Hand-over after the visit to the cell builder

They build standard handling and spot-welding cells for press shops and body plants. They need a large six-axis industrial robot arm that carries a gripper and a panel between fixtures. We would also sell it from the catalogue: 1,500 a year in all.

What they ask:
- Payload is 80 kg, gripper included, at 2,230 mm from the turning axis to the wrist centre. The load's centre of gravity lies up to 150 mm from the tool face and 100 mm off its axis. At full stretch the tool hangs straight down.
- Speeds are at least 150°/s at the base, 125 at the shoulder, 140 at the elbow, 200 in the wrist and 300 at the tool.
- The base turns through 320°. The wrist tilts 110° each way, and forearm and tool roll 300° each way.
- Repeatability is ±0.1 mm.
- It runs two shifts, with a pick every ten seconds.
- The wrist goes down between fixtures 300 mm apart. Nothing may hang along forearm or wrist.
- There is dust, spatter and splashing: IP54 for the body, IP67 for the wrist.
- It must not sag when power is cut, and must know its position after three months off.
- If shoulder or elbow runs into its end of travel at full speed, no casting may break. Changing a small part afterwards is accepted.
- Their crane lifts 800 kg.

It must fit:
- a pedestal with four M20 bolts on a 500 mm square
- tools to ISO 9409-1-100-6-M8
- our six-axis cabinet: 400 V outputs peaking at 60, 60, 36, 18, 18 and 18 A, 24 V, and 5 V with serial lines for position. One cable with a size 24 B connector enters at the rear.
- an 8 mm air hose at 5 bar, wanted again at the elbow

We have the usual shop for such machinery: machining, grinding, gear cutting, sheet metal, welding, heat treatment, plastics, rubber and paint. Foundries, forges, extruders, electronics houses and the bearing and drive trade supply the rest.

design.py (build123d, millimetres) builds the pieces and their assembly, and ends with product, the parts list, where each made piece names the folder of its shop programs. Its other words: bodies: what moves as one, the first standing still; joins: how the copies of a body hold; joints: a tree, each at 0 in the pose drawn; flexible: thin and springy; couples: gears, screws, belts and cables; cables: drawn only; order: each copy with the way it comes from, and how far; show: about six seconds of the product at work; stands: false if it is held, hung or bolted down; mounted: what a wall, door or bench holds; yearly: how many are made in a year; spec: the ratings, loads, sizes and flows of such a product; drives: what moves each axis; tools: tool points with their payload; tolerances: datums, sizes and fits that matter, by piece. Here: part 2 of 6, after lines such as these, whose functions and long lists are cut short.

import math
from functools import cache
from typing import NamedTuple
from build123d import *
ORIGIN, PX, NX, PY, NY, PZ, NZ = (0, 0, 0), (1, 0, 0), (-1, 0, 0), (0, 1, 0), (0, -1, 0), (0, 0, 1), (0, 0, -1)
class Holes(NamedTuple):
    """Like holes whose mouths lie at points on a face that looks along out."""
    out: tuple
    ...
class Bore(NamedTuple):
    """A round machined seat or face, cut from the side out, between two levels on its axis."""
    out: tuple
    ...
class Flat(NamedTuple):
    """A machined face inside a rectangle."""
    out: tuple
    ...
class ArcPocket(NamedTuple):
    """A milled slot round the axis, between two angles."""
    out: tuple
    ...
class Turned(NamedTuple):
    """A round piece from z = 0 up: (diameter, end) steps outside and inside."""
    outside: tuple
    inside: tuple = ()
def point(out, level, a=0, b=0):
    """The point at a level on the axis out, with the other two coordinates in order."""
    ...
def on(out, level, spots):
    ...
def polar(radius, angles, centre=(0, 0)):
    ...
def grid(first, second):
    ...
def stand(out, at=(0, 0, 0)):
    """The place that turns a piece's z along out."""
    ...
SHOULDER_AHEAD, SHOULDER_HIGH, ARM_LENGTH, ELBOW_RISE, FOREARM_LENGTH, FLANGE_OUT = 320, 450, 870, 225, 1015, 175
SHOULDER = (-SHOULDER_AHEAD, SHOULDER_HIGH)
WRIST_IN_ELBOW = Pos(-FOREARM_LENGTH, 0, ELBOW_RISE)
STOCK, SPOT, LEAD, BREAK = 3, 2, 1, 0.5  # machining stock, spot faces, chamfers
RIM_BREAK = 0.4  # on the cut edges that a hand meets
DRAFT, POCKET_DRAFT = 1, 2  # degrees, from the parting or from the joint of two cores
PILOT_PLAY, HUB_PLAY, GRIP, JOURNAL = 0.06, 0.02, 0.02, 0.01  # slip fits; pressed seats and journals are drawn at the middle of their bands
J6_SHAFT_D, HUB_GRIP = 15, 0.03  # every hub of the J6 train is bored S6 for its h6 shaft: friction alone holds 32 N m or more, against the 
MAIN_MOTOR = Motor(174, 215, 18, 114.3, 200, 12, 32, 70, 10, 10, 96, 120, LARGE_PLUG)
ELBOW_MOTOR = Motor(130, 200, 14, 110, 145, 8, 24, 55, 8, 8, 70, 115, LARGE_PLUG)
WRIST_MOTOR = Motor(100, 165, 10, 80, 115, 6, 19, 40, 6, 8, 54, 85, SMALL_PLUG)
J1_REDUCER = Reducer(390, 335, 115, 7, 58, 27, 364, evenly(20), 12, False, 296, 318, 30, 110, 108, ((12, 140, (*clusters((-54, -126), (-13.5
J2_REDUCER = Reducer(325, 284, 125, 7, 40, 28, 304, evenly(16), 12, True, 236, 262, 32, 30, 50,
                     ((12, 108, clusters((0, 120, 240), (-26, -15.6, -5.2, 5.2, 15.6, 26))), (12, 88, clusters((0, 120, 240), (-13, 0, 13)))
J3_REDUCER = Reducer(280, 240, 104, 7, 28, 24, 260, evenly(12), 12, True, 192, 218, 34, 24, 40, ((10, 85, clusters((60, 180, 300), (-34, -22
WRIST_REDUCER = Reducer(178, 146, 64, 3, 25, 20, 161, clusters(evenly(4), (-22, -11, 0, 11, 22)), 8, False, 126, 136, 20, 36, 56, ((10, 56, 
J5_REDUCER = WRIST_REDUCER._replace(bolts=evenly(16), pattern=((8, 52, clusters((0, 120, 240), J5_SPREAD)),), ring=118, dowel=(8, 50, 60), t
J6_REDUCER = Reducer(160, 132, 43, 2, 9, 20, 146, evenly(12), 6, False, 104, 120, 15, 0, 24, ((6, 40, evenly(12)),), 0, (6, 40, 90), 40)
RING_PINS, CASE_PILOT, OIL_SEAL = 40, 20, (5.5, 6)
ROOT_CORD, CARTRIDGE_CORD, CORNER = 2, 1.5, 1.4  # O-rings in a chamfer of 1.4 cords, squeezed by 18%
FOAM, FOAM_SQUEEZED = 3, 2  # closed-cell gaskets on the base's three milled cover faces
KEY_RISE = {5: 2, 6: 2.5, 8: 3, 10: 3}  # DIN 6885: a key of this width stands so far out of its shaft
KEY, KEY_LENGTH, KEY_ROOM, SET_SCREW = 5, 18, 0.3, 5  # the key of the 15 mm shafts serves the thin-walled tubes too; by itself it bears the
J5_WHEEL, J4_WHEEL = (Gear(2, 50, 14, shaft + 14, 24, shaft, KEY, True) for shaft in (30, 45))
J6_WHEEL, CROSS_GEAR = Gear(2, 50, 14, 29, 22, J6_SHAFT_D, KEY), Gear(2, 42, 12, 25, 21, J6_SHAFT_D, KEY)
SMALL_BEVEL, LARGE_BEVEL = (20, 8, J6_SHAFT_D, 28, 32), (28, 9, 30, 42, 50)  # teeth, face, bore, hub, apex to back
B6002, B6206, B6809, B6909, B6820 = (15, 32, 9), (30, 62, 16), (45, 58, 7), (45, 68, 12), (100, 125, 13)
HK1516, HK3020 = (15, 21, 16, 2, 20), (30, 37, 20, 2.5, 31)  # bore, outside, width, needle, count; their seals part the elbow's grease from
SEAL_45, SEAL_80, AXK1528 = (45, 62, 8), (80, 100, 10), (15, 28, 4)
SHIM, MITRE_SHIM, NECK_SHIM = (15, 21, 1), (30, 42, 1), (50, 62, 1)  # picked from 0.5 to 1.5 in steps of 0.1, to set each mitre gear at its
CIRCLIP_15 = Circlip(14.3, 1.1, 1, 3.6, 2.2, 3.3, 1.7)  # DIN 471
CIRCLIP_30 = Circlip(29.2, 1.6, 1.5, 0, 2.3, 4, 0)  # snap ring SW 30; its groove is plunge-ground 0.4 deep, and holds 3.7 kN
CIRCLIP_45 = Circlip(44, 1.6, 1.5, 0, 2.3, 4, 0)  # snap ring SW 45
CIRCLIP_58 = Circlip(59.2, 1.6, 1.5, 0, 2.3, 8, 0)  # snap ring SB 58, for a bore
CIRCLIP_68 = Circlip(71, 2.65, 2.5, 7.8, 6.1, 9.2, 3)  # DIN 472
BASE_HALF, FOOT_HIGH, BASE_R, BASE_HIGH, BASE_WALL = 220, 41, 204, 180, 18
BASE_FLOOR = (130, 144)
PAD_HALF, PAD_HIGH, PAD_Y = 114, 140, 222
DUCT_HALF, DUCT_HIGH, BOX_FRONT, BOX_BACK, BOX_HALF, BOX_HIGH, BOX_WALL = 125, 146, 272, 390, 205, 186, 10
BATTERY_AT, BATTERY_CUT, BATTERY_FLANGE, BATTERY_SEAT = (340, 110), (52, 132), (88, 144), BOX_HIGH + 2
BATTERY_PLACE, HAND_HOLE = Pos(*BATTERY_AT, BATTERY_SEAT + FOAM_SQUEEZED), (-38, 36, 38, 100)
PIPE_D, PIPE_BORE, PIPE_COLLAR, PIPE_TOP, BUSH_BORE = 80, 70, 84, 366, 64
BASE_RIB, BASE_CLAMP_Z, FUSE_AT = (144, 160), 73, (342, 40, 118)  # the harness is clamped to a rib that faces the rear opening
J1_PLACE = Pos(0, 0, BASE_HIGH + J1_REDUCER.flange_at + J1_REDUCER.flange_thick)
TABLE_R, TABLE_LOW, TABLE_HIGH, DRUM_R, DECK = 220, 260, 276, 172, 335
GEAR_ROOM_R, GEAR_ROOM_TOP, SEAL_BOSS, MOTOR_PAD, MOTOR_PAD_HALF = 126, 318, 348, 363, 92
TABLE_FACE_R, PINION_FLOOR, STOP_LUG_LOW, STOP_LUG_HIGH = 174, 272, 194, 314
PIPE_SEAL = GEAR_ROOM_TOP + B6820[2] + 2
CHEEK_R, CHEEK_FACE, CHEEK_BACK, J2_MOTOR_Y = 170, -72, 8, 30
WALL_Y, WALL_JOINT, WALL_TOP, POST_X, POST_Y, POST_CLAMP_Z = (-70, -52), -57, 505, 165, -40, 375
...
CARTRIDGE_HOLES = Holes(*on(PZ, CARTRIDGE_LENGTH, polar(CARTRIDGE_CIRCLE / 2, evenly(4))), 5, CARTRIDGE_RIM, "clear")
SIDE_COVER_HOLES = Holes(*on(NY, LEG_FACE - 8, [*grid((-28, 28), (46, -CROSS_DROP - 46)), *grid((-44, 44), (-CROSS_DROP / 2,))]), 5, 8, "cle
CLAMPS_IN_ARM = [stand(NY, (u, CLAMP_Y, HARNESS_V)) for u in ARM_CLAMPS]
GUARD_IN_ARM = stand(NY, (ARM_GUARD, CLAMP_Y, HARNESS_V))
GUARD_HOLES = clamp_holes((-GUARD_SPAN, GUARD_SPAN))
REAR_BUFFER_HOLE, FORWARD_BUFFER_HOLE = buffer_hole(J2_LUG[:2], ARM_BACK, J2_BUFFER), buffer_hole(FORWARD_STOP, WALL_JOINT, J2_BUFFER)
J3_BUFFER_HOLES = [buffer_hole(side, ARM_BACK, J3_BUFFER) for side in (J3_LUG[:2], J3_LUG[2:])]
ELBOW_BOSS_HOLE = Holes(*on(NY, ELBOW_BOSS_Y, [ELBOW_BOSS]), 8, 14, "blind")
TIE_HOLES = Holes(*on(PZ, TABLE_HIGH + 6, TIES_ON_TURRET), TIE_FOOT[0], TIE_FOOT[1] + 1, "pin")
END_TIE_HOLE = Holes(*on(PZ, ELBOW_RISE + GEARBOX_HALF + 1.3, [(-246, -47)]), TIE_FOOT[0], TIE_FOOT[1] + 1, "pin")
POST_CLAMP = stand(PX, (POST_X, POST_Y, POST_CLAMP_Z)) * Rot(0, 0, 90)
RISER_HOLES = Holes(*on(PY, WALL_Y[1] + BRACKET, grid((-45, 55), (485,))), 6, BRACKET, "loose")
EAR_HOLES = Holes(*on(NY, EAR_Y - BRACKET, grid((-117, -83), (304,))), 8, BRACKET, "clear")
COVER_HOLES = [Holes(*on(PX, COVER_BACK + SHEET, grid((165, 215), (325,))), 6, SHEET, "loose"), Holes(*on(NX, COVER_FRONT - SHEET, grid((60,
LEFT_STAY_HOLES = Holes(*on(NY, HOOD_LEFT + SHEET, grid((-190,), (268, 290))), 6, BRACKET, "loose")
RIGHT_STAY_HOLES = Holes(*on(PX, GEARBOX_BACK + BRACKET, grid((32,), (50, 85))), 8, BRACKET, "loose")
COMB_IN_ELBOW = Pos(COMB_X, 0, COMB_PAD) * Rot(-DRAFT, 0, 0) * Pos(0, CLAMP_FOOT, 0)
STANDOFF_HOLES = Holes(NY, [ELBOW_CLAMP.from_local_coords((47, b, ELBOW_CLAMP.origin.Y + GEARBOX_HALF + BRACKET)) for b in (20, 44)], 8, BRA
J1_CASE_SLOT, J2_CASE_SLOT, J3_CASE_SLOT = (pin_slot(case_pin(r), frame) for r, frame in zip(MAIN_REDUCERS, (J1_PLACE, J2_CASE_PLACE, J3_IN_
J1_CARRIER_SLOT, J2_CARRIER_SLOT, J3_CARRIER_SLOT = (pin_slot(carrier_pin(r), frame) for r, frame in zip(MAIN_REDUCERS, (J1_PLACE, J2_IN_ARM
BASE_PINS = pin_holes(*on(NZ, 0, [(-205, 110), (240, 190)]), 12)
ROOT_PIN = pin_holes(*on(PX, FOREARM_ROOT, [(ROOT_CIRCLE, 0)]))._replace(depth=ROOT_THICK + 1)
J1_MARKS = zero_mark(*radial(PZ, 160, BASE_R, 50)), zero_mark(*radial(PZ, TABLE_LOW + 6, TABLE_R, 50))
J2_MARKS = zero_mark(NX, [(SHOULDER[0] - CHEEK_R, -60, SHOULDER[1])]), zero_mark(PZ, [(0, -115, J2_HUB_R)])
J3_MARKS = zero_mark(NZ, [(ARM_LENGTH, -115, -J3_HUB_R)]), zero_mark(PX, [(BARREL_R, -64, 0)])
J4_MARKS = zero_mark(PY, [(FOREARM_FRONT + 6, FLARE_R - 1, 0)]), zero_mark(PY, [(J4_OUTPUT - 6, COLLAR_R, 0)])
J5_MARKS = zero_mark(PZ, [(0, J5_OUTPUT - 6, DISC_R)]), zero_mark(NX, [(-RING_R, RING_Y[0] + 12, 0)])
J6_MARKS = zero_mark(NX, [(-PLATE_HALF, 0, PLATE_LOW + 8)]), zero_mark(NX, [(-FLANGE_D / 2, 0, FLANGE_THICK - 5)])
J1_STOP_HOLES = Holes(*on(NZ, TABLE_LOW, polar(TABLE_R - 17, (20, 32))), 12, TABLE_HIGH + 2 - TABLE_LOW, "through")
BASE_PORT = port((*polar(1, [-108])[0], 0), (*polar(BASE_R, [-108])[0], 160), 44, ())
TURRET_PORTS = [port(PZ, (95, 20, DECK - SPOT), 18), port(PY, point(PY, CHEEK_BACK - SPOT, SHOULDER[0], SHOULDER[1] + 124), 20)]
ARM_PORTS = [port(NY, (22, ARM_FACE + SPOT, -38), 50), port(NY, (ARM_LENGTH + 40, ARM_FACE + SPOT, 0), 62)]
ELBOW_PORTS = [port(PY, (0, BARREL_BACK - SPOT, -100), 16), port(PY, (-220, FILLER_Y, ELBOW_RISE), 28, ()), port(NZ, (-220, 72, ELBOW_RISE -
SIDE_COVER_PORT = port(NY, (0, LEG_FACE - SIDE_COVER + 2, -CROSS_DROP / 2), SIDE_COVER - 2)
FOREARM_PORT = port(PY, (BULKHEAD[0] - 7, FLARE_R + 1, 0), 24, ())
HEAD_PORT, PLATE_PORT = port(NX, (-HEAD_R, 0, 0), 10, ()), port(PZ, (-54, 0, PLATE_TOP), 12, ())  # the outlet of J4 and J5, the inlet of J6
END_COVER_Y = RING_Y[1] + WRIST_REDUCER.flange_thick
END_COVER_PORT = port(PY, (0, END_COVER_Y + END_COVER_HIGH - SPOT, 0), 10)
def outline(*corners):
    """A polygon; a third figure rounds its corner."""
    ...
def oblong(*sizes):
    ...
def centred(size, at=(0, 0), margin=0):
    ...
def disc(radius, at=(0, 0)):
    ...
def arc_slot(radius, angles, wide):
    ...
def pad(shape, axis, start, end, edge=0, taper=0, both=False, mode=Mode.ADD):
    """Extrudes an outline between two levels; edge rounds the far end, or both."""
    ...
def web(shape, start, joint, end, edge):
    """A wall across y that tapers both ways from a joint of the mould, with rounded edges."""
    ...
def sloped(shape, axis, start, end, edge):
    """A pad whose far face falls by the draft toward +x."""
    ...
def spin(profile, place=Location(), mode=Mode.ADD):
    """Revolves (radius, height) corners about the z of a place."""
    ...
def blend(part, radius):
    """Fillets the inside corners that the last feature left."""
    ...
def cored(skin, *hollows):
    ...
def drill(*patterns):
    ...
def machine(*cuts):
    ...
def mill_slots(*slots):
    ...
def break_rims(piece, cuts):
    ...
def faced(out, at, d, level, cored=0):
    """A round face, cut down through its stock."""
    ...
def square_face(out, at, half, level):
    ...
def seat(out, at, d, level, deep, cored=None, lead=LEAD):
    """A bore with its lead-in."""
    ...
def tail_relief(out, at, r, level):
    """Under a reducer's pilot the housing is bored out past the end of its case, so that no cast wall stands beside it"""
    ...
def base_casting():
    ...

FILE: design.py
BASE_CUTS = [Flat(NZ, (-PAD_Y - 2, -PAD_Y - 2), (BOX_BACK + 2, PAD_Y + 2), -STOCK, 0),
             faced(PZ, (0, 0), 2 * BASE_R, BASE_HIGH, J1_REDUCER.body - 2 * STOCK),
             seat(PZ, (0, 0), J1_REDUCER.body, BASE_HIGH, CASE_PILOT + 2),
             Bore(PZ, (0, 0), PIPE_COLLAR + 8, BASE_FLOOR[1], BASE_FLOOR[1] - SPOT, PIPE_D - 2 * STOCK),
             seat(PZ, (0, 0), PIPE_D, BASE_FLOOR[1] - SPOT, 14),
             tail_relief(PZ, (0, 0), J1_REDUCER, BASE_HIGH)]
COVER_FACES = [Flat(out, span[:2], span[2:], level + sum(out) * SPOT, level) for out, span, level in (
    (PZ, centred(BATTERY_FLANGE, BATTERY_AT, 2), BATTERY_SEAT), (PX, (-BOX_HALF - 5, -BREAK, BOX_HALF + 5, BOX_HIGH + 2), BOX_BACK - FOAM_SQUEEZED), (NY, (-PAD_HALF - 5, -2, PAD_HALF + 5, PAD_HIGH + 2), -PAD_Y))]
BASE_HOLES = [ANCHOR_HOLES, JACK_HOLES, *FORK_HOLES, BOX_PAD_HOLES, BASE_EARTH_HOLE, BASE_PORT, J1_CASE_HOLES.under(27), clamp_holes().under(BASE_RIB[1] - BASE_RIB[0], "through").moved(BASE_CLAMP), *DRAIN_HOLES,
              *(h.under(depth, gasket=FOAM_SQUEEZED) for h, depth in ((SIDE_PLATE_HOLES, 12), (PANEL_HOLES, 12), (BATTERY_HOLES.moved(BATTERY_PLACE), 13))), BASE_PINS, J1_MARKS[0]]
BASE_RIMS = [BASE_CUTS[0], COVER_FACES[0], COVER_FACES[2]]


@cache
def make_base():
    with BuildPart() as base:
        add(base_casting())
        machine(*BASE_CUTS, *COVER_FACES)
        break_rims(base, BASE_RIMS)
        mill_slots(J1_CASE_SLOT)
        drill(*BASE_HOLES)
    return base.part


def on_stop(z):
    """The point of the forward stop's face at a height."""
    (x0, z0), (x1, z1) = FORWARD_STOP
    return x0 + (x1 - x0) * (z - z0) / (z1 - z0), z


def haunch():
    """Joins the far side of the cheek's web to deck, drum and table"""
    (front, back), (near, far), low, high = HAUNCH_X, HAUNCH_Y, TABLE_LOW + 6, DECK + TURRET_COVE
    with BuildPart() as feature:
        pad(outline((front, low + 16), (-190, low), (back, low), (back, high), (front, high)), PY, near, far)
        pad(outline((front, near), (-240, 10, 80), (-170, far), (back, far), (back, near)), PZ, low, high, mode=Mode.INTERSECT)
        pad(outline((front, TABLE_LOW), (-205, 294, 40), (-178, DECK - 1, 16), (0, DECK - 1), (0, SHOULDER_HIGH), (front, SHOULDER_HIGH)), PY, far, CHEEK_BACK - 2, TURRET_COVE, DRAFT, mode=Mode.SUBTRACT)
    add(feature.part)


def coved_stops():
    """The lower arm's two stops, which run into wall and cheek in coves and stand clear of the J2 reducer's flange"""
    (root, level), (side, _), toe, back, low = on_stop(TABLE_LOW + 8), on_stop(TABLE_HIGH + 10), -260, -205, TABLE_LOW - 10
    with BuildPart() as feature:
        pad(outline((toe, level + 10), (root, level, TURRET_COVE), (root - 3, low), (back, low), (back, STOP_LUG_HIGH - 1), (toe, STOP_LUG_HIGH + 5)), PY, WALL_Y[1], ANVIL_Y + 3)
        pad(outline((toe, WALL_Y[1]), (toe, WALL_Y[0]), (side, WALL_Y[0], STOP_COVE), (side, ANVIL_Y), (back, ANVIL_Y), (back, WALL_Y[1])), PZ, low, DECK, mode=Mode.INTERSECT)
        web(outline(on_stop(STOP_LUG_HIGH), (*on_stop(STOP_LUG_LOW), 3), (-204, STOP_LUG_LOW, 5), (-198, 226), (-181, 240, 8), (-178, TABLE_LOW), (-178, TABLE_LOW + 6), (-140, TABLE_LOW + 6), (-140, STOP_LUG_HIGH)), ANVIL_Y, WALL_JOINT, -24, 2)  # forward stop
        pad(outline((-168, WALL_TOP + 19), (-159, WALL_TOP, TURRET_COVE), (-118, WALL_TOP, 4), (-118, WALL_TOP - 45, 4), (-168, WALL_TOP - 45)), PY, WALL_Y[1], ANVIL_Y, 2, DRAFT)  # rear stop
        pad(disc(CHEEK_R + 10, SHOULDER), PY, ANVIL_Y, CHEEK_FACE, 7, DRAFT, mode=Mode.SUBTRACT)
    add(feature.part)


@cache
def turret_skin():
    x, z = SHOULDER
    with BuildPart() as turret:
        spin([(0, TABLE_LOW - STOCK), (TABLE_FACE_R - 0.5, TABLE_LOW - STOCK), (TABLE_FACE_R, TABLE_LOW), (TABLE_R, TABLE_LOW), (TABLE_R - 0.5, TABLE_HIGH, 4), (DRUM_R + 3, TABLE_HIGH + 2, 10), (DRUM_R, DECK, 10), (66, DECK, 3), (62, SEAL_BOSS), (0, SEAL_BOSS)])
        pad(outline((x - 10, z - CHEEK_R + 4), (-190, TABLE_LOW + 4, 30), (-70, TABLE_LOW + 4), (-70, 400, 40), (-190, z + 85, 30), (x, z + 85)), PY, WALL_JOINT, CHEEK_BACK - 2, 8, DRAFT)
        pad(outline((x, z - CHEEK_R + 2), (-190, TABLE_LOW + 2, 30), (80, TABLE_LOW + 2), (80, WALL_TOP), (x, WALL_TOP)), PY, WALL_Y[1], WALL_Y[0], 4)
        pad(outline((60, 280), (POST_X - 4, 280), (POST_X - 4, 470, 10), (122, WALL_TOP - 1, 10), (60, WALL_TOP - 1)), PY, WALL_Y[1], WALL_Y[0] + 6, 4)
        pad(oblong(POST_Y - 54, 270, POST_Y + 54, 455, 8), PX, POST_X - 18, POST_X, 3, both=True)
        pad(oblong(-40, 378, 58, 476, 3), PY, WALL_Y[0] + 2, WALL_Y[0] - 1)  # for the rating label
        pad(oblong(126, 384, 160, 452, 4), PY, WALL_Y[0] + 8, POST_Y - 56, 2)
        pad(oblong(128, TABLE_HIGH - 4, 158, 392, 4), PY, WALL_Y[0] + 8, POST_Y - 53, 3, DRAFT)  # the rib under that pad
        spin([(0, -STOCK), (CHEEK_R - 0.5, -STOCK), (CHEEK_R, WALL_JOINT - CHEEK_FACE), (CHEEK_R - 1.5, CHEEK_BACK - CHEEK_FACE, 6), (0, CHEEK_BACK - CHEEK_FACE)], stand(PY, point(PY, CHEEK_FACE, x, z)))

        pad(oblong(x - MOTOR_PAD_HALF, z - MOTOR_PAD_HALF, x + MOTOR_PAD_HALF, z + MOTOR_PAD_HALF, 22), PY, 0, J2_MOTOR_Y + STOCK, taper=DRAFT)
        blend(turret, 3)
        pad(oblong(COVER_FRONT, z - 38, COVER_FRONT + 19, z + 38, 5), PY, 0, 72, 4)  # cover lug
        pad(Pos(J1_MOTOR_AT) * oblong(-MOTOR_PAD_HALF, -MOTOR_PAD_HALF + 4, MOTOR_PAD_HALF, MOTOR_PAD_HALF, 22), PZ, MOTOR_PAD + STOCK, 315, 8)
        pad(disc(58, J1_MOTOR_AT), PZ, TABLE_LOW + 2, 320)
        blend(turret, 8)
        pad(oblong(153, 314, 227, 338, 5), PX, 70, COVER_BACK, 3)  # cover lug
        pad(oblong(-135, EAR_Y, -66, -150, 4), PZ, TABLE_LOW + 5, TABLE_HIGH + 6, 3)
        blend(turret, 3)
        pad(oblong(-132, TABLE_HIGH - 6, -69, 320, 8), PY, EAR_Y, EAR_Y + 14, 3)
        coved_stops()
        haunch()
        pad(disc(J2_REDUCER.body / 2 - STOCK, SHOULDER), PY, CHEEK_FACE - STOCK, J2_OUTPUT + J2_REDUCER.length + 6, 3, DRAFT, mode=Mode.SUBTRACT)
        pad(disc(45, SHOULDER), PY, CHEEK_FACE, J2_MOTOR_Y + STOCK, mode=Mode.SUBTRACT)
        pad(outline((-150, 352, 8), (-88, 352, 10), (-88, 395, 10), (-132, 445, 6)), PY, CHEEK_BACK, -44, 3, POCKET_DRAFT, mode=Mode.SUBTRACT)  # lightening pocket
    return turret.part


@cache
def turret_hollow():
    with BuildPart() as hollow:
        pad(disc(GEAR_ROOM_R), PZ, TABLE_LOW - STOCK, GEAR_ROOM_TOP, 3, DRAFT)
        pad(disc(38, J1_MOTOR_AT), PZ, MOTOR_PAD + STOCK, PINION_FLOOR, 3)
        pad(disc(PIPE_D / 2 + 4), PZ, GEAR_ROOM_TOP, SEAL_BOSS)
    return hollow.part


@cache
def turret_casting():
    return cored(turret_skin(), turret_hollow())


TURRET_CUTS = [faced(NZ, (0, 0), 2 * TABLE_FACE_R + 4, TABLE_LOW, 2 * GEAR_ROOM_R),
               seat(NZ, (0, 0), J1_REDUCER.lip, TABLE_LOW, J1_PLACE.position.Z - TABLE_LOW, 2 * GEAR_ROOM_R),
               seat(NZ, (0, 0), B6820[1] + HUB_PLAY, GEAR_ROOM_TOP, B6820[2], PIPE_D + 8),
               seat(NZ, (0, 0), B6820[1] - 8, GEAR_ROOM_TOP + B6820[2], 2, PIPE_D + 8, 0),
               seat(NZ, (0, 0), SEAL_80[1], PIPE_SEAL, SEAL_80[2], PIPE_D + 8),
               square_face(PZ, J1_MOTOR_AT, MOTOR_PAD_HALF + 1, MOTOR_PAD),
               seat(PZ, J1_MOTOR_AT, MAIN_MOTOR.pilot, MOTOR_PAD, 6, 76),
               faced(NY, SHOULDER, 2 * CHEEK_R + 4, CHEEK_FACE, J2_REDUCER.body - 2 * STOCK),
               seat(NY, SHOULDER, J2_REDUCER.body, CHEEK_FACE, CASE_PILOT + 2),
               square_face(PY, SHOULDER, MOTOR_PAD_HALF + 1, J2_MOTOR_Y),
               seat(PY, SHOULDER, MAIN_MOTOR.pilot, J2_MOTOR_Y, 6, 90),
               tail_relief(NY, SHOULDER, J2_REDUCER, CHEEK_FACE)]
TURRET_HOLES = [J1_CARRIER_HOLES, J2_CASE_HOLES, *TURRET_PORTS, *(motor_holes(MAIN_MOTOR).under(21).moved(place) for place in (J1_MOTOR_PLACE, J2_MOTOR_PLACE)),
                clamp_holes().under(12).moved(POST_CLAMP), RISER_HOLES.under(10), EAR_HOLES.under(14, "through"), *(h.under(12) for h in COVER_HOLES),
                Holes(*on(NY, POST_Y - 56, grid((143,), (402, 440))), 8, 14, "blind"), J1_STOP_HOLES, FORWARD_BUFFER_HOLE, TIE_HOLES, J1_MARKS[1], J2_MARKS[0]]


@cache
def make_turret():
    with BuildPart() as turret:
        add(turret_casting())
        machine(*TURRET_CUTS)
        mill_slots(J1_CARRIER_SLOT, J2_CASE_SLOT)
        drill(*TURRET_HOLES)
    return turret.part


def kidney(inner, outer, rib, corner):
    """The room between two of a hub's three spokes, about +x."""
    with BuildSketch() as room:
        Circle(outer)
        apex = (rib / 2 / math.sin(math.radians(60)), 0)
        Polygon(apex, *polar(2 * outer, (-60, 0, 60), apex), align=None, mode=Mode.INTERSECT)
        with Locations((inner, 0)):
            Rectangle(outer, 4 * outer, align=(Align.MIN, Align.CENTER), mode=Mode.INTERSECT)
        fillet(room.vertices(), corner)
    return room.face()


@cache
def arm_skin():
    with BuildPart() as arm:
        with BuildSketch(mode=Mode.PRIVATE) as side:
            Circle(J2_HUB_R)
            with Locations((ARM_LENGTH, 0)):
                Circle(J3_HUB_R)
            Polygon((0, ARM_BOTTOM), (ARM_LENGTH, ARM_BOTTOM), *polar(J3_HUB_R, [90 - math.degrees(math.asin((ARM_TOP - J3_HUB_R) / ARM_LENGTH))], (ARM_LENGTH, 0)), (0, ARM_TOP), align=None)
            fillet([v for v in side.vertices() if abs(v.Y - ARM_BOTTOM) < 1 or v.Y > 100 and v.X < 200], 170)
        pad(side.face(), PY, ARM_BACK, ARM_FACE, ARM_EDGE, DRAFT)
        for angle in (0, 120, 240):
            shoulder, elbow = Rot(0, 0, angle), Pos(ARM_LENGTH, 0) * Rot(0, 0, angle + 60)
            pad(shoulder * kidney(46, 146, 62, 24), PY, ARM_FACE - 1, J2_POCKET, 6, 12, mode=Mode.SUBTRACT)
            pad(shoulder * kidney(57, 124, 88, 14), PY, J2_POCKET + 1, J2_POCKET - 4, taper=20)
            pad(elbow * kidney(39, 120, 30, 20), PY, ARM_FACE - 1, J3_POCKET, 6, 7, mode=Mode.SUBTRACT)
            pad(elbow * kidney(53, 100, 50, 10), PY, J3_POCKET + 1, J3_POCKET - 4, taper=20)
        fillet([e for wire in arm.faces().sort_by(Axis.Y)[0].inner_wires() for e in wire.edges()], 4)
        for at in ARM_BOSSES:
            pad(disc(20, at), PY, ARM_BACK, BOSS_Y, 2, 2 * DRAFT)
        for u, v in ARM_PADS:
            pad(oblong(u - 27, v - 13, u + 27, v + 13, 12), PY, ARM_FACE + 1, BOSS_Y + 2, 2, 8)
        for u in (*ARM_CLAMPS, ARM_GUARD - GUARD_SPAN, ARM_GUARD + GUARD_SPAN):
            pad(oblong(u - 14, HARNESS_V - 57, u + 14, HARNESS_V + 57, 12), PY, ARM_FACE + 1, CLAMP_Y, taper=15)
        for u, r, face in ((0, J2_REDUCER, J2_OUTPUT), (ARM_LENGTH, J3_REDUCER, J3_OUTPUT)):
            pad(disc(r.body / 2 + 5, (u, 0)), PY, ARM_BACK, face + 4, 3, 2, mode=Mode.SUBTRACT)
            pad(disc(47, (u, 0)), PY, face + 5, face - 6, 3, 2, mode=Mode.SUBTRACT)
        shoulder_lug, elbow_lug = (outline(*[(*corner, 3) for corner in lug]) for lug in (J2_LUG, J3_LUG))
        with BuildPart() as coved:
            pad(disc(J2_HUB_R, J2_LUG[0]), PY, ARM_BACK, ARM_BACK - 1)
            pad(shoulder_lug, PY, ARM_BACK, ARM_BACK + LUG_HIGH, 1, DRAFT)
            fillet(coved.faces().filter_by(Axis.Y).sort_by(Axis.Y)[1].inner_wires()[0].edges(), LUG_COVE)
            pad(side.face(), PY, ARM_BACK, ARM_BACK + LUG_HIGH + 1, taper=DRAFT, mode=Mode.INTERSECT)  # the cove ends at the arm's edge
        pad(elbow_lug, PY, ARM_BACK, ARM_BACK + LUG_HIGH, 1, DRAFT)
    return arm.part

@cache
def arm_hollow():
    with BuildPart() as hollow:
        with BuildSketch(mode=Mode.PRIVATE) as room:
            add(oblong(60, ARM_BOTTOM + ARM_WALL + 1, ARM_LENGTH - 20, J3_HUB_R - ARM_WALL))
            add([oblong(0, 0, 125, ARM_TOP), oblong(ARM_LENGTH - 92, 0, ARM_LENGTH, ARM_TOP)], mode=Mode.SUBTRACT)
            add([disc(J2_HUB_R - 8), disc(J3_HUB_R - 3, (ARM_LENGTH, 0))], mode=Mode.SUBTRACT)
            fillet(room.vertices(), 12)
        pad(room.face(), PY, ARM_BACK - ARM_WALL, ARM_FACE + ARM_OUTER_WALL, 8, both=True)
        for lug, half, (low, high) in ((J2_LUG, 42, (56, ARM_TOP)), (J3_LUG, 32, (ARM_BOTTOM, 50))):  # a pad and a rib carry each stop lug into both walls
            middle = (lug[0][0] + lug[1][0]) / 2
            pad(oblong(middle - half, low, middle + half, high, 6), PY, ARM_BACK, ARM_BACK - 2 * ARM_WALL, 3, 2, mode=Mode.SUBTRACT)
            pad(oblong(middle - 6, low + 4, middle + 6, high - 4, 5), PY, ARM_BACK, ARM_FACE, mode=Mode.SUBTRACT)
        for at in CORE_WINDOWS:
            pad(disc(CORE_PLUG[0] / 2 - STOCK, at), PY, ARM_BACK, ARM_BACK - ARM_WALL - 1)
    return hollow.part


@cache
def arm_casting():
    return cored(arm_skin(), arm_hollow())


ARM_CUTS = [seat(PY, (0, 0), J2_REDUCER.lip, J2_OUTPUT + 4, 4, 92), seat(PY, (ARM_LENGTH, 0), J3_REDUCER.lip, J3_OUTPUT + 4, 4, 92),
            *(seat(PY, at, CORE_PLUG[0], ARM_BACK, ARM_WALL + 1) for at in CORE_WINDOWS)]
ARM_HOLES = [J2_CARRIER_HOLES, *J3_CARRIER_HOLES, *ARM_PORTS, Holes(*on(NY, BOSS_Y, ARM_BOSSES), 10, 12, "blind"),
             Holes(*on(NY, BOSS_Y + 2, [(u + du, v) for u, v in ARM_PADS for du in (-14, 14)]), 10, 10, "blind"),
             *(clamp_holes().under(10).moved(place) for place in CLAMPS_IN_ARM), GUARD_HOLES.under(10).moved(GUARD_IN_ARM), REAR_BUFFER_HOLE, *J3_BUFFER_HOLES, J2_MARKS[1], J3_MARKS[0]]


@cache
def make_lower_arm():
    with BuildPart() as arm:
        add(arm_casting())
        machine(*ARM_CUTS)
        mill_slots(J2_CARRIER_SLOT, J3_CARRIER_SLOT)
        drill(*ARM_HOLES)
    return arm.part


@cache
def elbow_skin():
    axis, low, high, back = (0, ELBOW_RISE), ELBOW_RISE - GEARBOX_HALF, ELBOW_RISE + GEARBOX_HALF, GEARBOX_BACK + STOCK
    with BuildPart() as elbow:
        pad(outline((-GEARBOX_HALF, high, 30), (0, high + 2), (GEARBOX_HALF, high, 30), (GEARBOX_HALF, low, 30), (0, low - 2), (-50, low, 30), (-GEARBOX_HALF, low + 60, 40)), PX, back, GEARBOX_FRONT, 16)
        spin([(0, -STOCK), (ROOT_R + 1, -STOCK), (ROOT_R + 1, 16, 3), (GEARBOX_HALF - 12, 30), (0, 30)], stand(PX, (ROOT_X, *axis)))
        pad(outline((GEARBOX_FRONT - 2, 28, 30), (1 - BARREL_R, 28, WEB_END_COVE), (1 - BARREL_R, 0), (0, 0), (0, BARREL_R - 3), (-20, BARREL_R - 3, 30), (-125, WEB_TOP, 30), (GEARBOX_FRONT - 2, WEB_TOP)), PY, WEB_BACK, BARREL_FACE + 1, 5, DRAFT, both=True)
        blend(elbow, 6)
        pad(outline((back, WEB_BACK + 15), (back, WEB_BACK - 3, 6), (back + 14, BARREL_BACK - SPOT, WEB_COVE), (10, BARREL_BACK - SPOT), (10, WEB_BACK + 15)), PZ, -BARREL_R, WEB_TOP + 7, mode=Mode.SUBTRACT)
        pad(oblong(-20, 34, 48, 122, 8), PX, GEARBOX_BACK - 15, GEARBOX_BACK)
        pad(disc(24, (-220, ELBOW_RISE)), PY, GEARBOX_HALF - 2, FILLER_Y + STOCK, taper=5)
        spin([(0, -STOCK), (BARREL_R - 1, -STOCK), (BARREL_R, BARREL_JOINT - BARREL_FACE), (BARREL_R - 1, BARREL_BACK - BARREL_FACE, 6), (0, BARREL_BACK - BARREL_FACE)], stand(PY, (0, BARREL_FACE, 0)))
        pad(oblong(-70, -70, 70, 70, 18), PY, BARREL_BACK - 2, J3_MOTOR_Y + STOCK, taper=DRAFT)
        web(oblong(-18, -172, 46, -130, 12), -46, BARREL_JOINT, BARREL_BACK - 8, 3)
        blend(elbow, 8)
        web(outline((20, 130), (70, 110), (58, 192, 6), (24, 192, 6)), BARREL_FACE + 2, BARREL_JOINT, BARREL_JOINT + 4, 3)  # stop lug
        pad(oblong(-202, 256, -178, 302, 8), PY, -100, HOOD_LEFT + SHEET + BRACKET, 2, DRAFT)
        blend(elbow, 8)
        with BuildPart(mode=Mode.SUBTRACT) as pocket:
            pad(outline((GEARBOX_FRONT + 12, 42, 20), (-225, 42, 20), (-100, 106), (-100, 126), (GEARBOX_FRONT + 12, 126, 14)), PY, BARREL_FACE - 10, WEB_POCKET_Y, taper=POCKET_DRAFT)
            split(bisect_by=Plane((WEB_RAMP_X, WEB_POCKET_Y, 0), z_dir=(-1, -1, 0)))
            fillet(pocket.edges() - pocket.faces().sort_by(Axis.Y)[0].edges(), 10)
        pad(outline((-210, 23, 4), (-153, 29, 4), (-142, 72, 6), (-210, 44, 6)), PY, BARREL_JOINT, ANVIL_Y, 2, DRAFT)  # the faces that the arm's buffers meet
        pad(outline((25, 154, 3), (64, 142, 3), (57, 190, 4), (26, 190, 4)), PY, BARREL_FACE + 8, ANVIL_Y, 2, DRAFT)
        pad(outline((ANVIL_Y - 1, 175), (ANVIL_Y + 16, 154), (ANVIL_Y + 16, 140), (ANVIL_Y - 1, 140)), PX, 20, 70, mode=Mode.SUBTRACT)  # the hood slides past here
        pad(oblong(COMB_X - COMB_LENGTH / 2, COMB_PAD - 32, COMB_X + COMB_LENGTH / 2, COMB_PAD, 3), PY, 0, 2 * CLAMP_FOOT + 2, 2, DRAFT)
        pad(disc(10, ELBOW_BOSS), PY, -60, ELBOW_BOSS_Y, 1.5, 2)
        pad(disc(J3_REDUCER.body / 2 - STOCK), PY, BARREL_FACE - STOCK, J3_OUTPUT + J3_REDUCER.length + 5, 2, DRAFT, mode=Mode.SUBTRACT)
        pad(disc(40), PY, BARREL_FACE, J3_MOTOR_Y + STOCK, mode=Mode.SUBTRACT)
    return elbow.part


@cache
def elbow_hollow():
    axis = (0, ELBOW_RISE)
    with BuildPart() as hollow:
        with BuildSketch(mode=Mode.PRIVATE) as room:
            with Locations(axis):
                Circle(ROOT_PILOT / 2 + 1)
            with Locations(*WRIST_MOTORS_AT):
                Circle(WRIST_MOTOR.pilot / 2 - 2)
            fillet([v for v in room.vertices() if abs(math.dist((v.X, v.Y), axis) - ROOT_PILOT / 2 - 1) < 0.01 and abs(v.Y - ELBOW_RISE) > 1], 10)
        pad(room.face(), PX, *GEARBOX_ROOM)
        spin([(0, -STOCK), (ROOT_PILOT / 2 - STOCK, -STOCK), (ROOT_PILOT / 2 - STOCK, 16), (ROOT_PILOT / 2 + 1, 22), (ROOT_PILOT / 2 + 1, 32), (0, 32)], stand(PX, (ROOT_X, *axis)))
        for at in WRIST_MOTORS_AT:
            pad(disc(WRIST_MOTOR.pilot / 2 - STOCK, at), PX, GEARBOX_ROOM[1], GEARBOX_BACK + STOCK)
    return hollow.part


@cache
def elbow_casting():
    return cored(elbow_skin(), elbow_hollow())


def root_threads():
    """Those in front of a motor open into the gear room."""
    holes = ROOT_HOLES.under(GEARBOX_ROOM[0] - ROOT_X).moved(WRIST_IN_ELBOW)
    through = [p for p in holes.points if any(math.dist((p.Y, p.Z), at) < WRIST_MOTOR.pilot / 2 for at in WRIST_MOTORS_AT)]
    return holes._replace(points=through, kind="through"), holes._replace(points=[p for p in holes.points if p not in through])


ELBOW_CUTS = [faced(NY, (0, 0), 2 * BARREL_R + 4, BARREL_FACE, J3_REDUCER.body - 2 * STOCK),
              seat(NY, (0, 0), J3_REDUCER.body, BARREL_FACE, CASE_PILOT + 2),
              faced(PY, (0, 0), 190, J3_MOTOR_Y, 80), seat(PY, (0, 0), ELBOW_MOTOR.pilot, J3_MOTOR_Y, 6, 80),
              faced(NX, (0, ELBOW_RISE), 2 * ROOT_R + 6, ROOT_X, ROOT_PILOT - 2 * STOCK), seat(NX, (0, ELBOW_RISE), ROOT_PILOT, ROOT_X, ROOT_PILOT_LONG + 2, lead=CORNER * ROOT_CORD),
              seat(NX, (0, ELBOW_RISE), B6002[1] - GRIP, GEARBOX_ROOM[1], J6_SHAFT[1] - FOREARM_LENGTH - GEARBOX_ROOM[1], 0, BREAK), seat(NX, (0, ELBOW_RISE), CARTRIDGE_BORE, J6_SHAFT[1] - FOREARM_LENGTH, 2, 0, 0),
              Flat(PX, (-GEARBOX_HALF - 10, MOTOR_FACE_LOW), (GEARBOX_HALF + 4, ELBOW_RISE + GEARBOX_HALF + 4), GEARBOX_BACK + STOCK, GEARBOX_BACK),
              Flat(PX, (WEB_BACK, 95), (GEARBOX_HALF + 4, 240), GEARBOX_BACK + STOCK, GEARBOX_BACK),
              *(seat(PX, at, WRIST_MOTOR.pilot, GEARBOX_BACK, 6) for at in WRIST_MOTORS_AT), faced(PY, (-220, ELBOW_RISE), 52, FILLER_Y),
              tail_relief(NY, (0, 0), J3_REDUCER, BARREL_FACE)]
ELBOW_HOLES = [J3_CASE_HOLES, *ELBOW_PORTS, motor_holes(ELBOW_MOTOR).under(19).moved(J3_MOTOR_IN_ELBOW), *(motor_holes(WRIST_MOTOR).under(12).moved(place) for place in WRIST_MOTORS_IN_ELBOW),
               *root_threads(), LEFT_STAY_HOLES.under(14), RIGHT_STAY_HOLES.under(15, "through"), STANDOFF_HOLES.under(10), clamp_holes().under(10).moved(COMB_IN_ELBOW),
               Holes(*on(NY, -46, [(9, -160)]), 8, 14, "blind"), Holes(*on(NY, ANVIL_Y, [(42, 180)]), 8, 14, "blind"),
               ELBOW_BOSS_HOLE, END_TIE_HOLE, Holes(*on(NY, -GEARBOX_HALF, grid((-248,), (224, 246))), 8, 8, "blind"),
               ROOT_PIN.pressed().moved(WRIST_IN_ELBOW), J3_MARKS[1]]


@cache
def make_elbow_housing():
    with BuildPart() as elbow:
        add(elbow_casting())
        machine(*ELBOW_CUTS)
        mill_slots(J3_CASE_SLOT)
        drill(*ELBOW_HOLES)
    return elbow.part


@cache
def forearm_skin():
    front, root = FOREARM_FRONT, FOREARM_ROOT
    with BuildPart() as forearm:
        spin([(0, front - STOCK), (FLARE_R - 1, front - STOCK), (FLARE_R - 1, front + 12), (FLARE_R, front + 14), (FLARE_R, front + 28, 20), (TUBE_R, front + 84, 50), (TUBE_R, root - 88, 110),
              (84, root - ROOT_THICK - 5, 6), (ROOT_R, root - ROOT_THICK, 3), (ROOT_R, root + STOCK), (ROOT_PILOT / 2 + STOCK, root + STOCK), (ROOT_PILOT / 2 + STOCK, FOREARM_END + STOCK), (0, FOREARM_END + STOCK)], stand(PX))
        for x in FOREARM_BOSSES:
            pad(disc(19, (x, 0)), PZ, TUBE_R - 10, FOREARM_BOSS_TOP, 3, 4)
            blend(forearm, 4)
        spin([(0, -4), (11, -4), (8, 0), (0, 0)], *FOREARM_PORT.seats())
    return forearm.part


@cache
def forearm_hollow():
    front, root, end, bore = FOREARM_FRONT - STOCK, FOREARM_ROOT, FOREARM_END + STOCK, TUBE_R - TUBE_WALL
    mouth, hub = WRIST_REDUCER.body / 2 - STOCK, SEAL_45[1] / 2 - STOCK
    with BuildPart() as hollow:
        spin([(0, front), (mouth, front), (mouth, BULKHEAD[0], 3), (hub, BULKHEAD[0]), (hub, BULKHEAD[1], 2), (mouth - 4, BULKHEAD[1], 5), (bore + 1, FOREARM_FRONT + 82, 50), (bore - 3, root - 86, 110),
              (70, root - 22, 6), (hub, root - 22), (hub, end), (0, end)], stand(PX))
    return hollow.part


@cache
def forearm_casting():
    return cored(forearm_skin(), forearm_hollow())


FOREARM_CUTS = [faced(PX, (0, 0), ROOT_PILOT + 2 * STOCK + 0.6, FOREARM_END, SEAL_45[1] - 2 * STOCK),
                Bore(PX, (0, 0), 2 * ROOT_R + 4, FOREARM_END, FOREARM_ROOT, lead=LEAD, spigot=ROOT_PILOT - PILOT_PLAY),
                Bore(NX, (0, 0), 2 * ROOT_R + 4, FOREARM_ROOT - ROOT_THICK - 5, FOREARM_ROOT - ROOT_HOLES.depth, spigot=2 * ROOT_CIRCLE - 20),
                seat(PX, (0, 0), B6909[1] - GRIP, FOREARM_END, FOREARM_END - REAR_BEARING, SEAL_45[1] - 2 * STOCK), seat(PX, (0, 0), SEAL_45[1], REAR_BEARING, SEAL_45[2] + 2, lead=BREAK),
                faced(NX, (0, 0), 2 * FLARE_R + 4, FOREARM_FRONT, WRIST_REDUCER.body - 2 * STOCK), seat(NX, (0, 0), WRIST_REDUCER.body, FOREARM_FRONT, 22), seat(NX, (0, 0), SEAL_45[1], BULKHEAD[0], SEAL_45[2] + 1)]
FOREARM_RIMS = [*FOREARM_CUTS[1:3], FOREARM_CUTS[5]]
FOREARM_GROOVE = Bore(PX, (0, 0), CIRCLIP_68.groove, REAR_BEARING + B6909[2] + CIRCLIP_68.wide, REAR_BEARING + B6909[2])
FOREARM_HOLES = [ROOT_HOLES, J4_CASE_HOLES.under(18), Holes(*on(PZ, FOREARM_BOSS_TOP, grid(FOREARM_BOSSES, (0,))), 8, 12, "blind"), FOREARM_PORT, ROOT_PIN, case_pin(WRIST_REDUCER).moved(J4_IN_WRIST), J4_MARKS[0]]


@cache
def make_forearm():
    with BuildPart() as forearm:
        add(forearm_casting())
        machine(*FOREARM_CUTS, FOREARM_GROOVE)
        break_rims(forearm, FOREARM_RIMS)
        drill(*FOREARM_HOLES)
    return forearm.part


@cache
def wrist_skin():
    back = J4_OUTPUT + STOCK
    with BuildPart() as wrist:
        spin([(0, HEAD_LEFT - STOCK), (HEAD_R - 2, HEAD_LEFT - STOCK), (HEAD_R, -44), (HEAD_R, J5_OUTPUT), (0, J5_OUTPUT)], stand(PY) * Rot(0, 0, 180))
        spin([(0, 0), (NECK_R, 0), (NECK_R, 135, 6), (50, 140, 8), (62, 150), (COLLAR_R, 159, 8), (COLLAR_R, back), (0, back)], stand(PX))
        blend(wrist, 3)
        rib = ((-10, -NECK_RIB_HALF), (NECK_RIB_Y + 1, -NECK_RIB_HALF), (NECK_RIB_Y - 1, NECK_RIB_HALF), (-10, NECK_RIB_HALF))
        pad(outline(*[(*corner, NECK_RIB_R) for corner in rib]), PX, 20, COLLAR_SEAT)
        blend(wrist, 3)
        spin([(0, DISC_Y - 3), (HEAD_R - 5, DISC_Y - 3), (DISC_R, DISC_Y - 1, 6), (DISC_R, J5_OUTPUT + STOCK), (0, J5_OUTPUT + STOCK)], stand(PY) * Rot(0, 0, 180))
        blend(wrist, 8)
        split(bisect_by=Plane.XY)  # the parting
        mirror(about=Plane.XY)
        with BuildSketch(J4_IN_WRIST * Pos(0, 0, J4_CARRIER_HOLES.depth)):  # pockets in the collar's left side
            add([arc_slot(POCKET_R, angles, POCKET_WIDE - 3) for angles in COLLAR_POCKETS])
        extrude(amount=30, mode=Mode.SUBTRACT)
    return wrist.part


@cache
def wrist_hollow():
    with BuildPart() as hollow:
        bore = B6206[1] / 2 - STOCK - 1
        spin([(0, 0), (32, 0), (32, NECK_BEARING - 10), (bore, NECK_BEARING - 5), (bore, J4_OUTPUT + STOCK), (0, J4_OUTPUT + STOCK)], stand(PX))
        spin([(0, HEAD_LEFT - STOCK), (25, HEAD_LEFT - STOCK), (25, -42), (34, -33, 4), (34, J5_OUTPUT - 12, 3), (bore, J5_OUTPUT - 6), (bore, J5_OUTPUT + STOCK), (0, J5_OUTPUT + STOCK)], stand(PY) * Rot(0, 0, 180))
    return hollow.part


@cache
def wrist_casting():
    return cored(wrist_skin(), wrist_hollow())


def disc_threads():
    """Those beside the neck end blind in its rib."""
    holes = J5_CARRIER_HOLES.under(J5_OUTPUT - DISC_Y + 7, "through")
    blind = [p for p in holes.points if p.X > 0 and abs(p.Z) < NECK_RIB_HALF]
    return holes._replace(points=[p for p in holes.points if p not in blind]), holes._replace(points=blind, depth=J5_OUTPUT - DISC_Y + 3, kind="blind")


WRIST_CUTS = [faced(PX, (0, 0), 2 * COLLAR_R + 4, J4_OUTPUT, 54), seat(PX, (0, 0), B6206[1], J4_OUTPUT, J4_OUTPUT - NECK_FLOOR, 54), seat(PX, (0, 0), B6206[1] - 2.5, NECK_FLOOR, 9, 54, 0),
              faced(PY, (0, 0), 2 * DISC_R + 4, J5_OUTPUT, 54), seat(PY, (0, 0), WRIST_REDUCER.spigot, J5_OUTPUT, 12, 54),
              faced(NY, (0, 0), 2 * HEAD_R + 4, HEAD_LEFT, 50), seat(NY, (0, 0), SEAL_45[1], HEAD_LEFT, SEAL_45[2], 50), seat(NY, (0, 0), B6809[1] - GRIP, HEAD_LEFT + SEAL_45[2], HEAD_BEARING + B6809[2] - HEAD_LEFT - SEAL_45[2], 50, BREAK),
              *(ArcPocket(NY, POCKET_R, angles, POCKET_WIDE, DISC_POCKET_Y - 10, DISC_POCKET_Y) for angles in DISC_POCKETS)]
DISC_STEP = Bore(PY, (0, 0), 2 * DISC_R + 4, J5_OUTPUT, J5_OUTPUT - DISC_STEP_DEEP, lead=BREAK, spigot=2 * DISC_STEP_R)
WRIST_GROOVE = Bore(NY, (0, 0), CIRCLIP_58.groove, HEAD_BEARING - CIRCLIP_58.wide, HEAD_BEARING)
WRIST_HOLES = [J4_CARRIER_HOLES, *disc_threads(), HEAD_PORT, *(Holes(*radial(PX, J4_OUTPUT - 9, COLLAR_R, angle), 6, 6, "blind") for angle in (150, 210)),
               carrier_pin(WRIST_REDUCER).moved(J4_IN_WRIST), carrier_pin(J5_REDUCER).moved(J5_CARRIER_IN_WRIST), J4_MARKS[1], J5_MARKS[0]]


@cache
def make_wrist_body():
    with BuildPart() as wrist:
        add(wrist_casting())
        machine(*WRIST_CUTS, DISC_STEP, WRIST_GROOVE)
        drill(*WRIST_HOLES)
    return wrist.part


def mirrored(*half):
    return [*half, *[(-a, b, radius) for a, b, radius in reversed(half)]]


CROSS_ROOM_R = CROSS_GEAR.radius + 4.5
LEG_LINE = mirrored((LEG_HALF - 20, -CROSS_DROP - LEG_END, 16), (LEG_HALF, 26 - CROSS_DROP - LEG_END, 24), (LEG_HALF, LEG_END - 26, 24), (LEG_HALF - 20, LEG_END, 16))
PLATE_LINE = mirrored((PLATE_HALF - 14, -PLATE_HALF, 14), (PLATE_HALF, -42, 60), (PLATE_HALF, RING_Y[1] - 1, 20))
GASKET_WINDOW = mirrored((CROSS_ROOM_R, -CROSS_DROP - CROSS_ROOM_R, 45), (CROSS_ROOM_R, 18 - CROSS_DROP, 20), (32, -CROSS_DROP / 2, 10), (CROSS_ROOM_R, -18, 20), (CROSS_ROOM_R, CROSS_ROOM_R, 45))


def gear_room():
    with BuildSketch() as room:
        with Locations((0, 0), (0, -CROSS_DROP)):
            Circle(CROSS_ROOM_R)
        fillet([v for v in room.vertices() if abs(v.Y + CROSS_DROP / 2) < 1], 8)
    return room.face()


@cache
def fork_skin():
    with BuildPart() as fork:
        sloped(outline(*PLATE_LINE), PZ, PLATE_LOW - STOCK, PLATE_TOP + 0.8, 5)
        sloped(outline(*LEG_LINE[:4], (LEG_LINE[4][0], LEG_END + 1.2, 16), *LEG_LINE[5:]), PY, LEG_FACE - STOCK, LEG_INSIDE, 4)
        blend(fork, 3)
        pad(outline(*mirrored((PLATE_HALF - 12, PLATE_TOP - 8, 0), (PLATE_HALF - 12, PLATE_TOP, 3), (LEG_HALF - 2, PLATE_TOP + 16, 0))), PY, 2 - PLATE_HALF, LEG_INSIDE + 5, 2, both=True)  # gussets
        sloped(disc(RING_R), PY, RING_Y[1] + STOCK, RING_Y[0] - 1.5, 5)
        sloped(oblong(-RING_WEB_HALF, PLATE_TOP - 12, RING_WEB_HALF, -40), PY, RING_Y[1] - 2, RING_Y[0], 4)
        fillet([e for e in fork.edges(Select.NEW) if e.center().Z < -RING_R - 5 and e.center().Y < RING_Y[1] - 7], RING_WEB_COVE)
        sloped(disc(HUMP_R, (0, -CROSS_DROP)), PY, LEG_INSIDE - 4, HUMP_R + 2, 14)
        sloped(disc(HUMP_R + 9, (0, -CROSS_DROP)), PY, LEG_INSIDE - 4, LEG_INSIDE + 9, 4)
        split(bisect_by=Plane.YZ)  # the parting
        mirror(about=Plane.YZ)
        spin([(0, PLATE_TOP - 2), (HUMP_R + 12, PLATE_TOP - 2), (HUMP_R + 3, PLATE_TOP + 6, 8), (HUMP_R - 1, -CROSS_DROP - 2, 4), (0, -CROSS_DROP - 2)])
        pad(disc(WRIST_REDUCER.body / 2 - STOCK), PY, RING_Y[0] - 2, RING_Y[1] + STOCK, mode=Mode.SUBTRACT)
    return fork.part


@cache
def fork_hollow():
    with BuildPart() as hollow:
        pad(gear_room(), PY, LEG_FACE - STOCK, LEG_FLOOR - STOCK, 3)
        pad(disc(CARTRIDGE_D / 2 - STOCK), PY, LEG_FACE, LEG_INSIDE)
        spin([(0, LEG_FACE), (CARTRIDGE_D / 2 - STOCK, LEG_FACE), (CARTRIDGE_D / 2 - STOCK, -58), (HUMP_R - 4, -53), (HUMP_R - 4, HUMP_R - 3, 10), (0, HUMP_R - 3)], stand(PY, (0, 0, -CROSS_DROP)))
        pad(disc(HUMP_R - 4.5), PZ, PLATE_LOW, -CROSS_DROP - 6)
        pad(disc(J6_REDUCER.body / 2 - STOCK), PZ, PLATE_LOW - STOCK, J6_OUTPUT + J6_REDUCER.length + 1 - STOCK)
    return hollow.part


@cache
def fork_casting():
    return cored(fork_skin(), fork_hollow())


FORK_CUTS = [faced(PY, (0, 0), 2 * RING_R + 4, RING_Y[1], WRIST_REDUCER.body - 2 * STOCK), seat(PY, (0, 0), WRIST_REDUCER.body, RING_Y[1], RING_Y[1] - RING_Y[0] + 2),
             Flat(NY, (-LEG_HALF - 2, -CROSS_DROP - LEG_END - 2), (LEG_HALF + 2, LEG_END + 2), LEG_FACE - STOCK, LEG_FACE),
             *(faced(NY, (0, z), CARTRIDGE_FLANGE + 4, LEG_FLOOR, CARTRIDGE_D - 2 * STOCK) for z in (0, -CROSS_DROP)),
             seat(NY, (0, 0), CARTRIDGE_D + HUB_PLAY, LEG_FLOOR, LEG_INSIDE - LEG_FLOOR + 1, lead=CORNER * CARTRIDGE_CORD), seat(NY, (0, -CROSS_DROP), CARTRIDGE_D + HUB_PLAY, LEG_FLOOR, 34),
             Flat(NZ, (-PLATE_HALF - 4, -PLATE_HALF - 1), (PLATE_HALF + 4, RING_Y[1] + 4), -CROSS_DROP - LEG_END - 1, PLATE_LOW),
             seat(NZ, (0, 0), J6_REDUCER.body, PLATE_LOW, J6_OUTPUT + J6_REDUCER.length + 1 - PLATE_LOW, 2 * HUMP_R - 9)]
FORK_RIMS = [FORK_CUTS[0], FORK_CUTS[2]]
FORK_HOLES = [J5_CASE_HOLES._replace(depth=END_COVER_SEAT + WRIST_REDUCER.flange_thick).under(16.5), J6_CASE_HOLES.under(17), SIDE_COVER_HOLES.under(14),
              *(CARTRIDGE_HOLES.under(LEG_INSIDE - LEG_FLOOR, kind).moved(place * Pos(0, 0, CARTRIDGE_NOSE)) for place, kind in zip(CARTRIDGES_IN_WRIST, ("through", "blind"))),
              PLATE_PORT, Holes(*on(PX, LEG_HALF, grid((LEG_INSIDE - 8,), (-24, 24))), 5, 6, "blind"), case_pin(J5_REDUCER).moved(J5_IN_WRIST), case_pin(J6_REDUCER).moved(J6_IN_WRIST), J5_MARKS[1], J6_MARKS[0]]

@cache
def make_tilting_housing():
    with BuildPart() as fork:
        add(fork_casting())
        machine(*FORK_CUTS)
        break_rims(fork, FORK_RIMS)
        with BuildPart(mode=Mode.SUBTRACT):  # the plate's rim is broken as far as the leg
            pad(oblong(*FORK_CUTS[7].low, *FORK_CUTS[7].high), PZ, PLATE_LOW, PLATE_LOW + RIM_BREAK)
            pad(outline(*PLATE_LINE), PZ, PLATE_LOW + RIM_BREAK, PLATE_LOW, taper=45, mode=Mode.SUBTRACT)
            pad(oblong(-LEG_HALF - 6, LEG_FACE, LEG_HALF + 6, 0), PZ, PLATE_LOW, PLATE_TOP, mode=Mode.SUBTRACT)
        drill(*FORK_HOLES)
    return fork.part


@cache
def side_cover_casting():
    with BuildPart() as cover:
        pad(outline(*LEG_LINE), PY, LEG_FACE + STOCK, LEG_FACE - SIDE_COVER, 3, 2)
        for z in (0, -CROSS_DROP):
            pad(disc(30, (0, z)), PY, LEG_FACE + STOCK, LEG_FACE - SIDE_COVER + 6, 3, 5, mode=Mode.SUBTRACT)
    return cover.part


SIDE_COVER_CUTS = [Flat(PY, (-LEG_HALF - 2, -CROSS_DROP - LEG_END - 2), (LEG_HALF + 2, LEG_END + 2), LEG_FACE + STOCK, LEG_FACE)]


@cache
def make_side_cover():
    with BuildPart() as cover:
        add(side_cover_casting())
        machine(*SIDE_COVER_CUTS)
        drill(SIDE_COVER_HOLES, SIDE_COVER_PORT)
    return cover.part


@cache
def end_cover_casting():
    room = WRIST_REDUCER.body / 2 - STOCK
    with BuildPart() as cover:
        spin([(room, -STOCK), (END_COVER_R + 1, -STOCK), (END_COVER_R, END_COVER_HIGH, 3), (0, END_COVER_HIGH), (0, END_COVER_HIGH - 9), (room - 1, END_COVER_HIGH - 9, 2)], stand(PY, (0, END_COVER_Y, 0)))
    return cover.part


END_COVER_CUTS = [faced(NY, (0, 0), 2 * END_COVER_R + 6, END_COVER_Y, WRIST_REDUCER.body - 8), seat(NY, (0, 0), WRIST_REDUCER.body, END_COVER_Y, 21.5, WRIST_REDUCER.body - 12)]


@cache
def make_end_cover():
    with BuildPart() as cover:
        add(end_cover_casting())
        machine(*END_COVER_CUTS)
        break_rims(cover, END_COVER_CUTS[:1])
        drill(J5_CASE_HOLES, END_COVER_PORT)
    return cover.part


# Turned pieces and gears
def contour(steps, way):
    """The (radius, z) line of stepped diameters, with the edges broken; way is 1 outside and -1 inside."""
    line, start = [], 0
    for k, (d, end) in enumerate(steps):
        r = d / 2
        line += [(r - way * BREAK, start), (r, start + BREAK)] if k == 0 or way * (d - steps[k - 1][0]) > 2 * BREAK else [(r, start)]
        line += [(r, end - BREAK), (r - way * BREAK, end)] if k == len(steps) - 1 or way * (d - steps[k + 1][0]) > 2 * BREAK else [(r, end)]
        start = end
    return line


def turn(piece):
    spin(contour(piece.outside, 1) + (contour(piece.inside, -1)[::-1] or [(0, piece.outside[-1][1]), (0, 0)]))


def stepped(d, ends, start, *steps):
    """The outside of a shaft that is plain but for its journals, grooves and collars, which follow each other from start."""
    return tuple((size, end - ends[0]) for size, end in ((d, start), *steps, (d, ends[1])))


ROD_RELIEF, RELIEF_UNDER = 1, 0.4  # a run-out groove parts each journal of a cross shaft from the h6 length beside it
BACKLASH, J5_BORE = 0.1, 20.64  # the bore of tube 1 3/16 x 3/16 inch
CABLE_PIPE = Turned(((PIPE_D + 0.08, BASE_FLOOR[1] - SPOT - BASE_FLOOR[0]), (PIPE_COLLAR, 18), (PIPE_D, PIPE_TOP - BASE_FLOOR[0])), ((PIPE_BORE, PIPE_TOP - BASE_FLOOR[0]),))
CARTRIDGE = Turned(((CARTRIDGE_D, CARTRIDGE_LENGTH - CARTRIDGE_RIM), (CARTRIDGE_FLANGE, CARTRIDGE_LENGTH)), ((B6002[1], B6002[2]), (CARTRIDGE_BORE, CROSS_COLLAR[1] - FLOAT - CARTRIDGE_NOSE), (B6002[1], CARTRIDGE_LENGTH)))
NECK_SLEEVE = Turned(((B6206[1] - 0.2, SLEEVE_LENGTH),), ((SLEEVE_BORE, SLEEVE_LENGTH),))
SPACER_LENGTH = NECK_BEARING - CIRCLIP_30.thick - MITRE_SHIM[2] - LARGE_BEVEL[4]
NECK_SPACER = Turned(((MITRE_SHIM[1], SPACER_LENGTH),), ((J5_WHEEL.shaft + 0.1, SPACER_LENGTH),))  # takes the mitre gear's thrust
TOOL_FLANGE = Turned(((J6_REDUCER.lip - 2, 4), (FLANGE_D, FLANGE_THICK)), ((J6_REDUCER.spigot, FLANGE_THICK - FLANGE_RECESS_DEEP), (FLANGE_RECESS, FLANGE_THICK)))
J4_LENGTH, J5_LENGTH, CROSS_LENGTH = (back - front for front, back in (J4_SHAFT, J5_SHAFT, CROSS_SHAFT))
J4_TUBE = Turned(stepped(J4_WHEEL.shaft, J4_SHAFT, J4_HELD[0] - CIRCLIP_45.wide, (CIRCLIP_45.groove, J4_HELD[0]), (B6909[0] + JOURNAL, J4_HELD[1]), (CIRCLIP_45.groove, J4_HELD[1] + CIRCLIP_45.wide)),
                 ((HK3020[1] - 1, J4_LENGTH - HK3020[2]), (HK3020[1] - GRIP, J4_LENGTH)))
J5_TUBE = Turned(stepped(J5_WHEEL.shaft, J5_SHAFT, J5_HELD[0] - CIRCLIP_30.wide, (CIRCLIP_30.groove, J5_HELD[0]), (B6206[0] + JOURNAL, J5_HELD[1]), (CIRCLIP_30.groove, J5_HELD[1] + CIRCLIP_30.wide)),
                 ((HK1516[1] - GRIP, HK1516[2]), (J5_BORE, J5_LENGTH - HK1516[2]), (HK1516[1] - GRIP, J5_LENGTH)))
J6_ROD = Turned(stepped(J6_SHAFT_D, J6_SHAFT, WHEEL_BACK - J6_WHEEL.length - CIRCLIP_15.wide, (CIRCLIP_15.groove, WHEEL_BACK - J6_WHEEL.length)))
CROSS_JOURNAL = B6002[0] + JOURNAL / 2  # k6, which leaves 0.011 of a C3 bearing's 0.018
CROSS_ROD = Turned(stepped(J6_SHAFT_D, CROSS_SHAFT, CARTRIDGE_NOSE, (B6002[0] - RELIEF_UNDER, CARTRIDGE_NOSE + ROD_RELIEF), (CROSS_JOURNAL, CROSS_COLLAR[0]), (CROSS_COLLAR_D, CROSS_COLLAR[1]),
                           (CROSS_JOURNAL, CROSS_COLLAR[1] + B6002[2] - ROD_RELIEF), (B6002[0] - RELIEF_UNDER, CROSS_COLLAR[1] + B6002[2])))
KEY_SEATS = {J4_TUBE: (KEY_IN, J4_LENGTH - KEY_IN), J5_TUBE: (KEY_IN, J5_LENGTH - KEY_IN), J6_ROD: (KEY_IN, WHEEL_BACK - J6_SHAFT[0] - KEY_IN), CROSS_ROD: (KEY_IN, CROSS_LENGTH - KEY_IN)}
END_HOLES = {rod: Holes(PZ, [Vector(0, 0, rod.outside[-1][1])], 6, 13, "blind") for rod in (J6_ROD, CROSS_ROD)}  # the warmed spur gear is drawn on by this thread


def key_place(shaft, z):
    return Plane((shaft / 2 + KEY_RISE[KEY] - KEY, 0, z), x_dir=PZ, z_dir=PX).location


def add_key(shaft, width, start, end):
    """The key that a bought shaft comes with."""
    pad(oblong(-width / 2, start, width / 2, end, width / 2 - 0.2), PX, shaft / 2 - 2, shaft / 2 + KEY_RISE[width])


def keyway(shaft, width, start, end):
    pad(oblong(0, -(width + HUB_PLAY) / 2, shaft / 2 + KEY_RISE[width] + KEY_ROOM, (width + HUB_PLAY) / 2), PZ, start, end, mode=Mode.SUBTRACT)


def key_seats(shaft, *middles):
    add([key_place(shaft, z) * make_parallel_key() for z in middles], mode=Mode.SUBTRACT)


@cache
def keyed_shaft(rod):
    with BuildPart() as shaft:
        turn(rod)
        key_seats(rod.outside[0][0], *KEY_SEATS[rod])
        if rod in END_HOLES:
            drill(END_HOLES[rod])
    return shaft.part
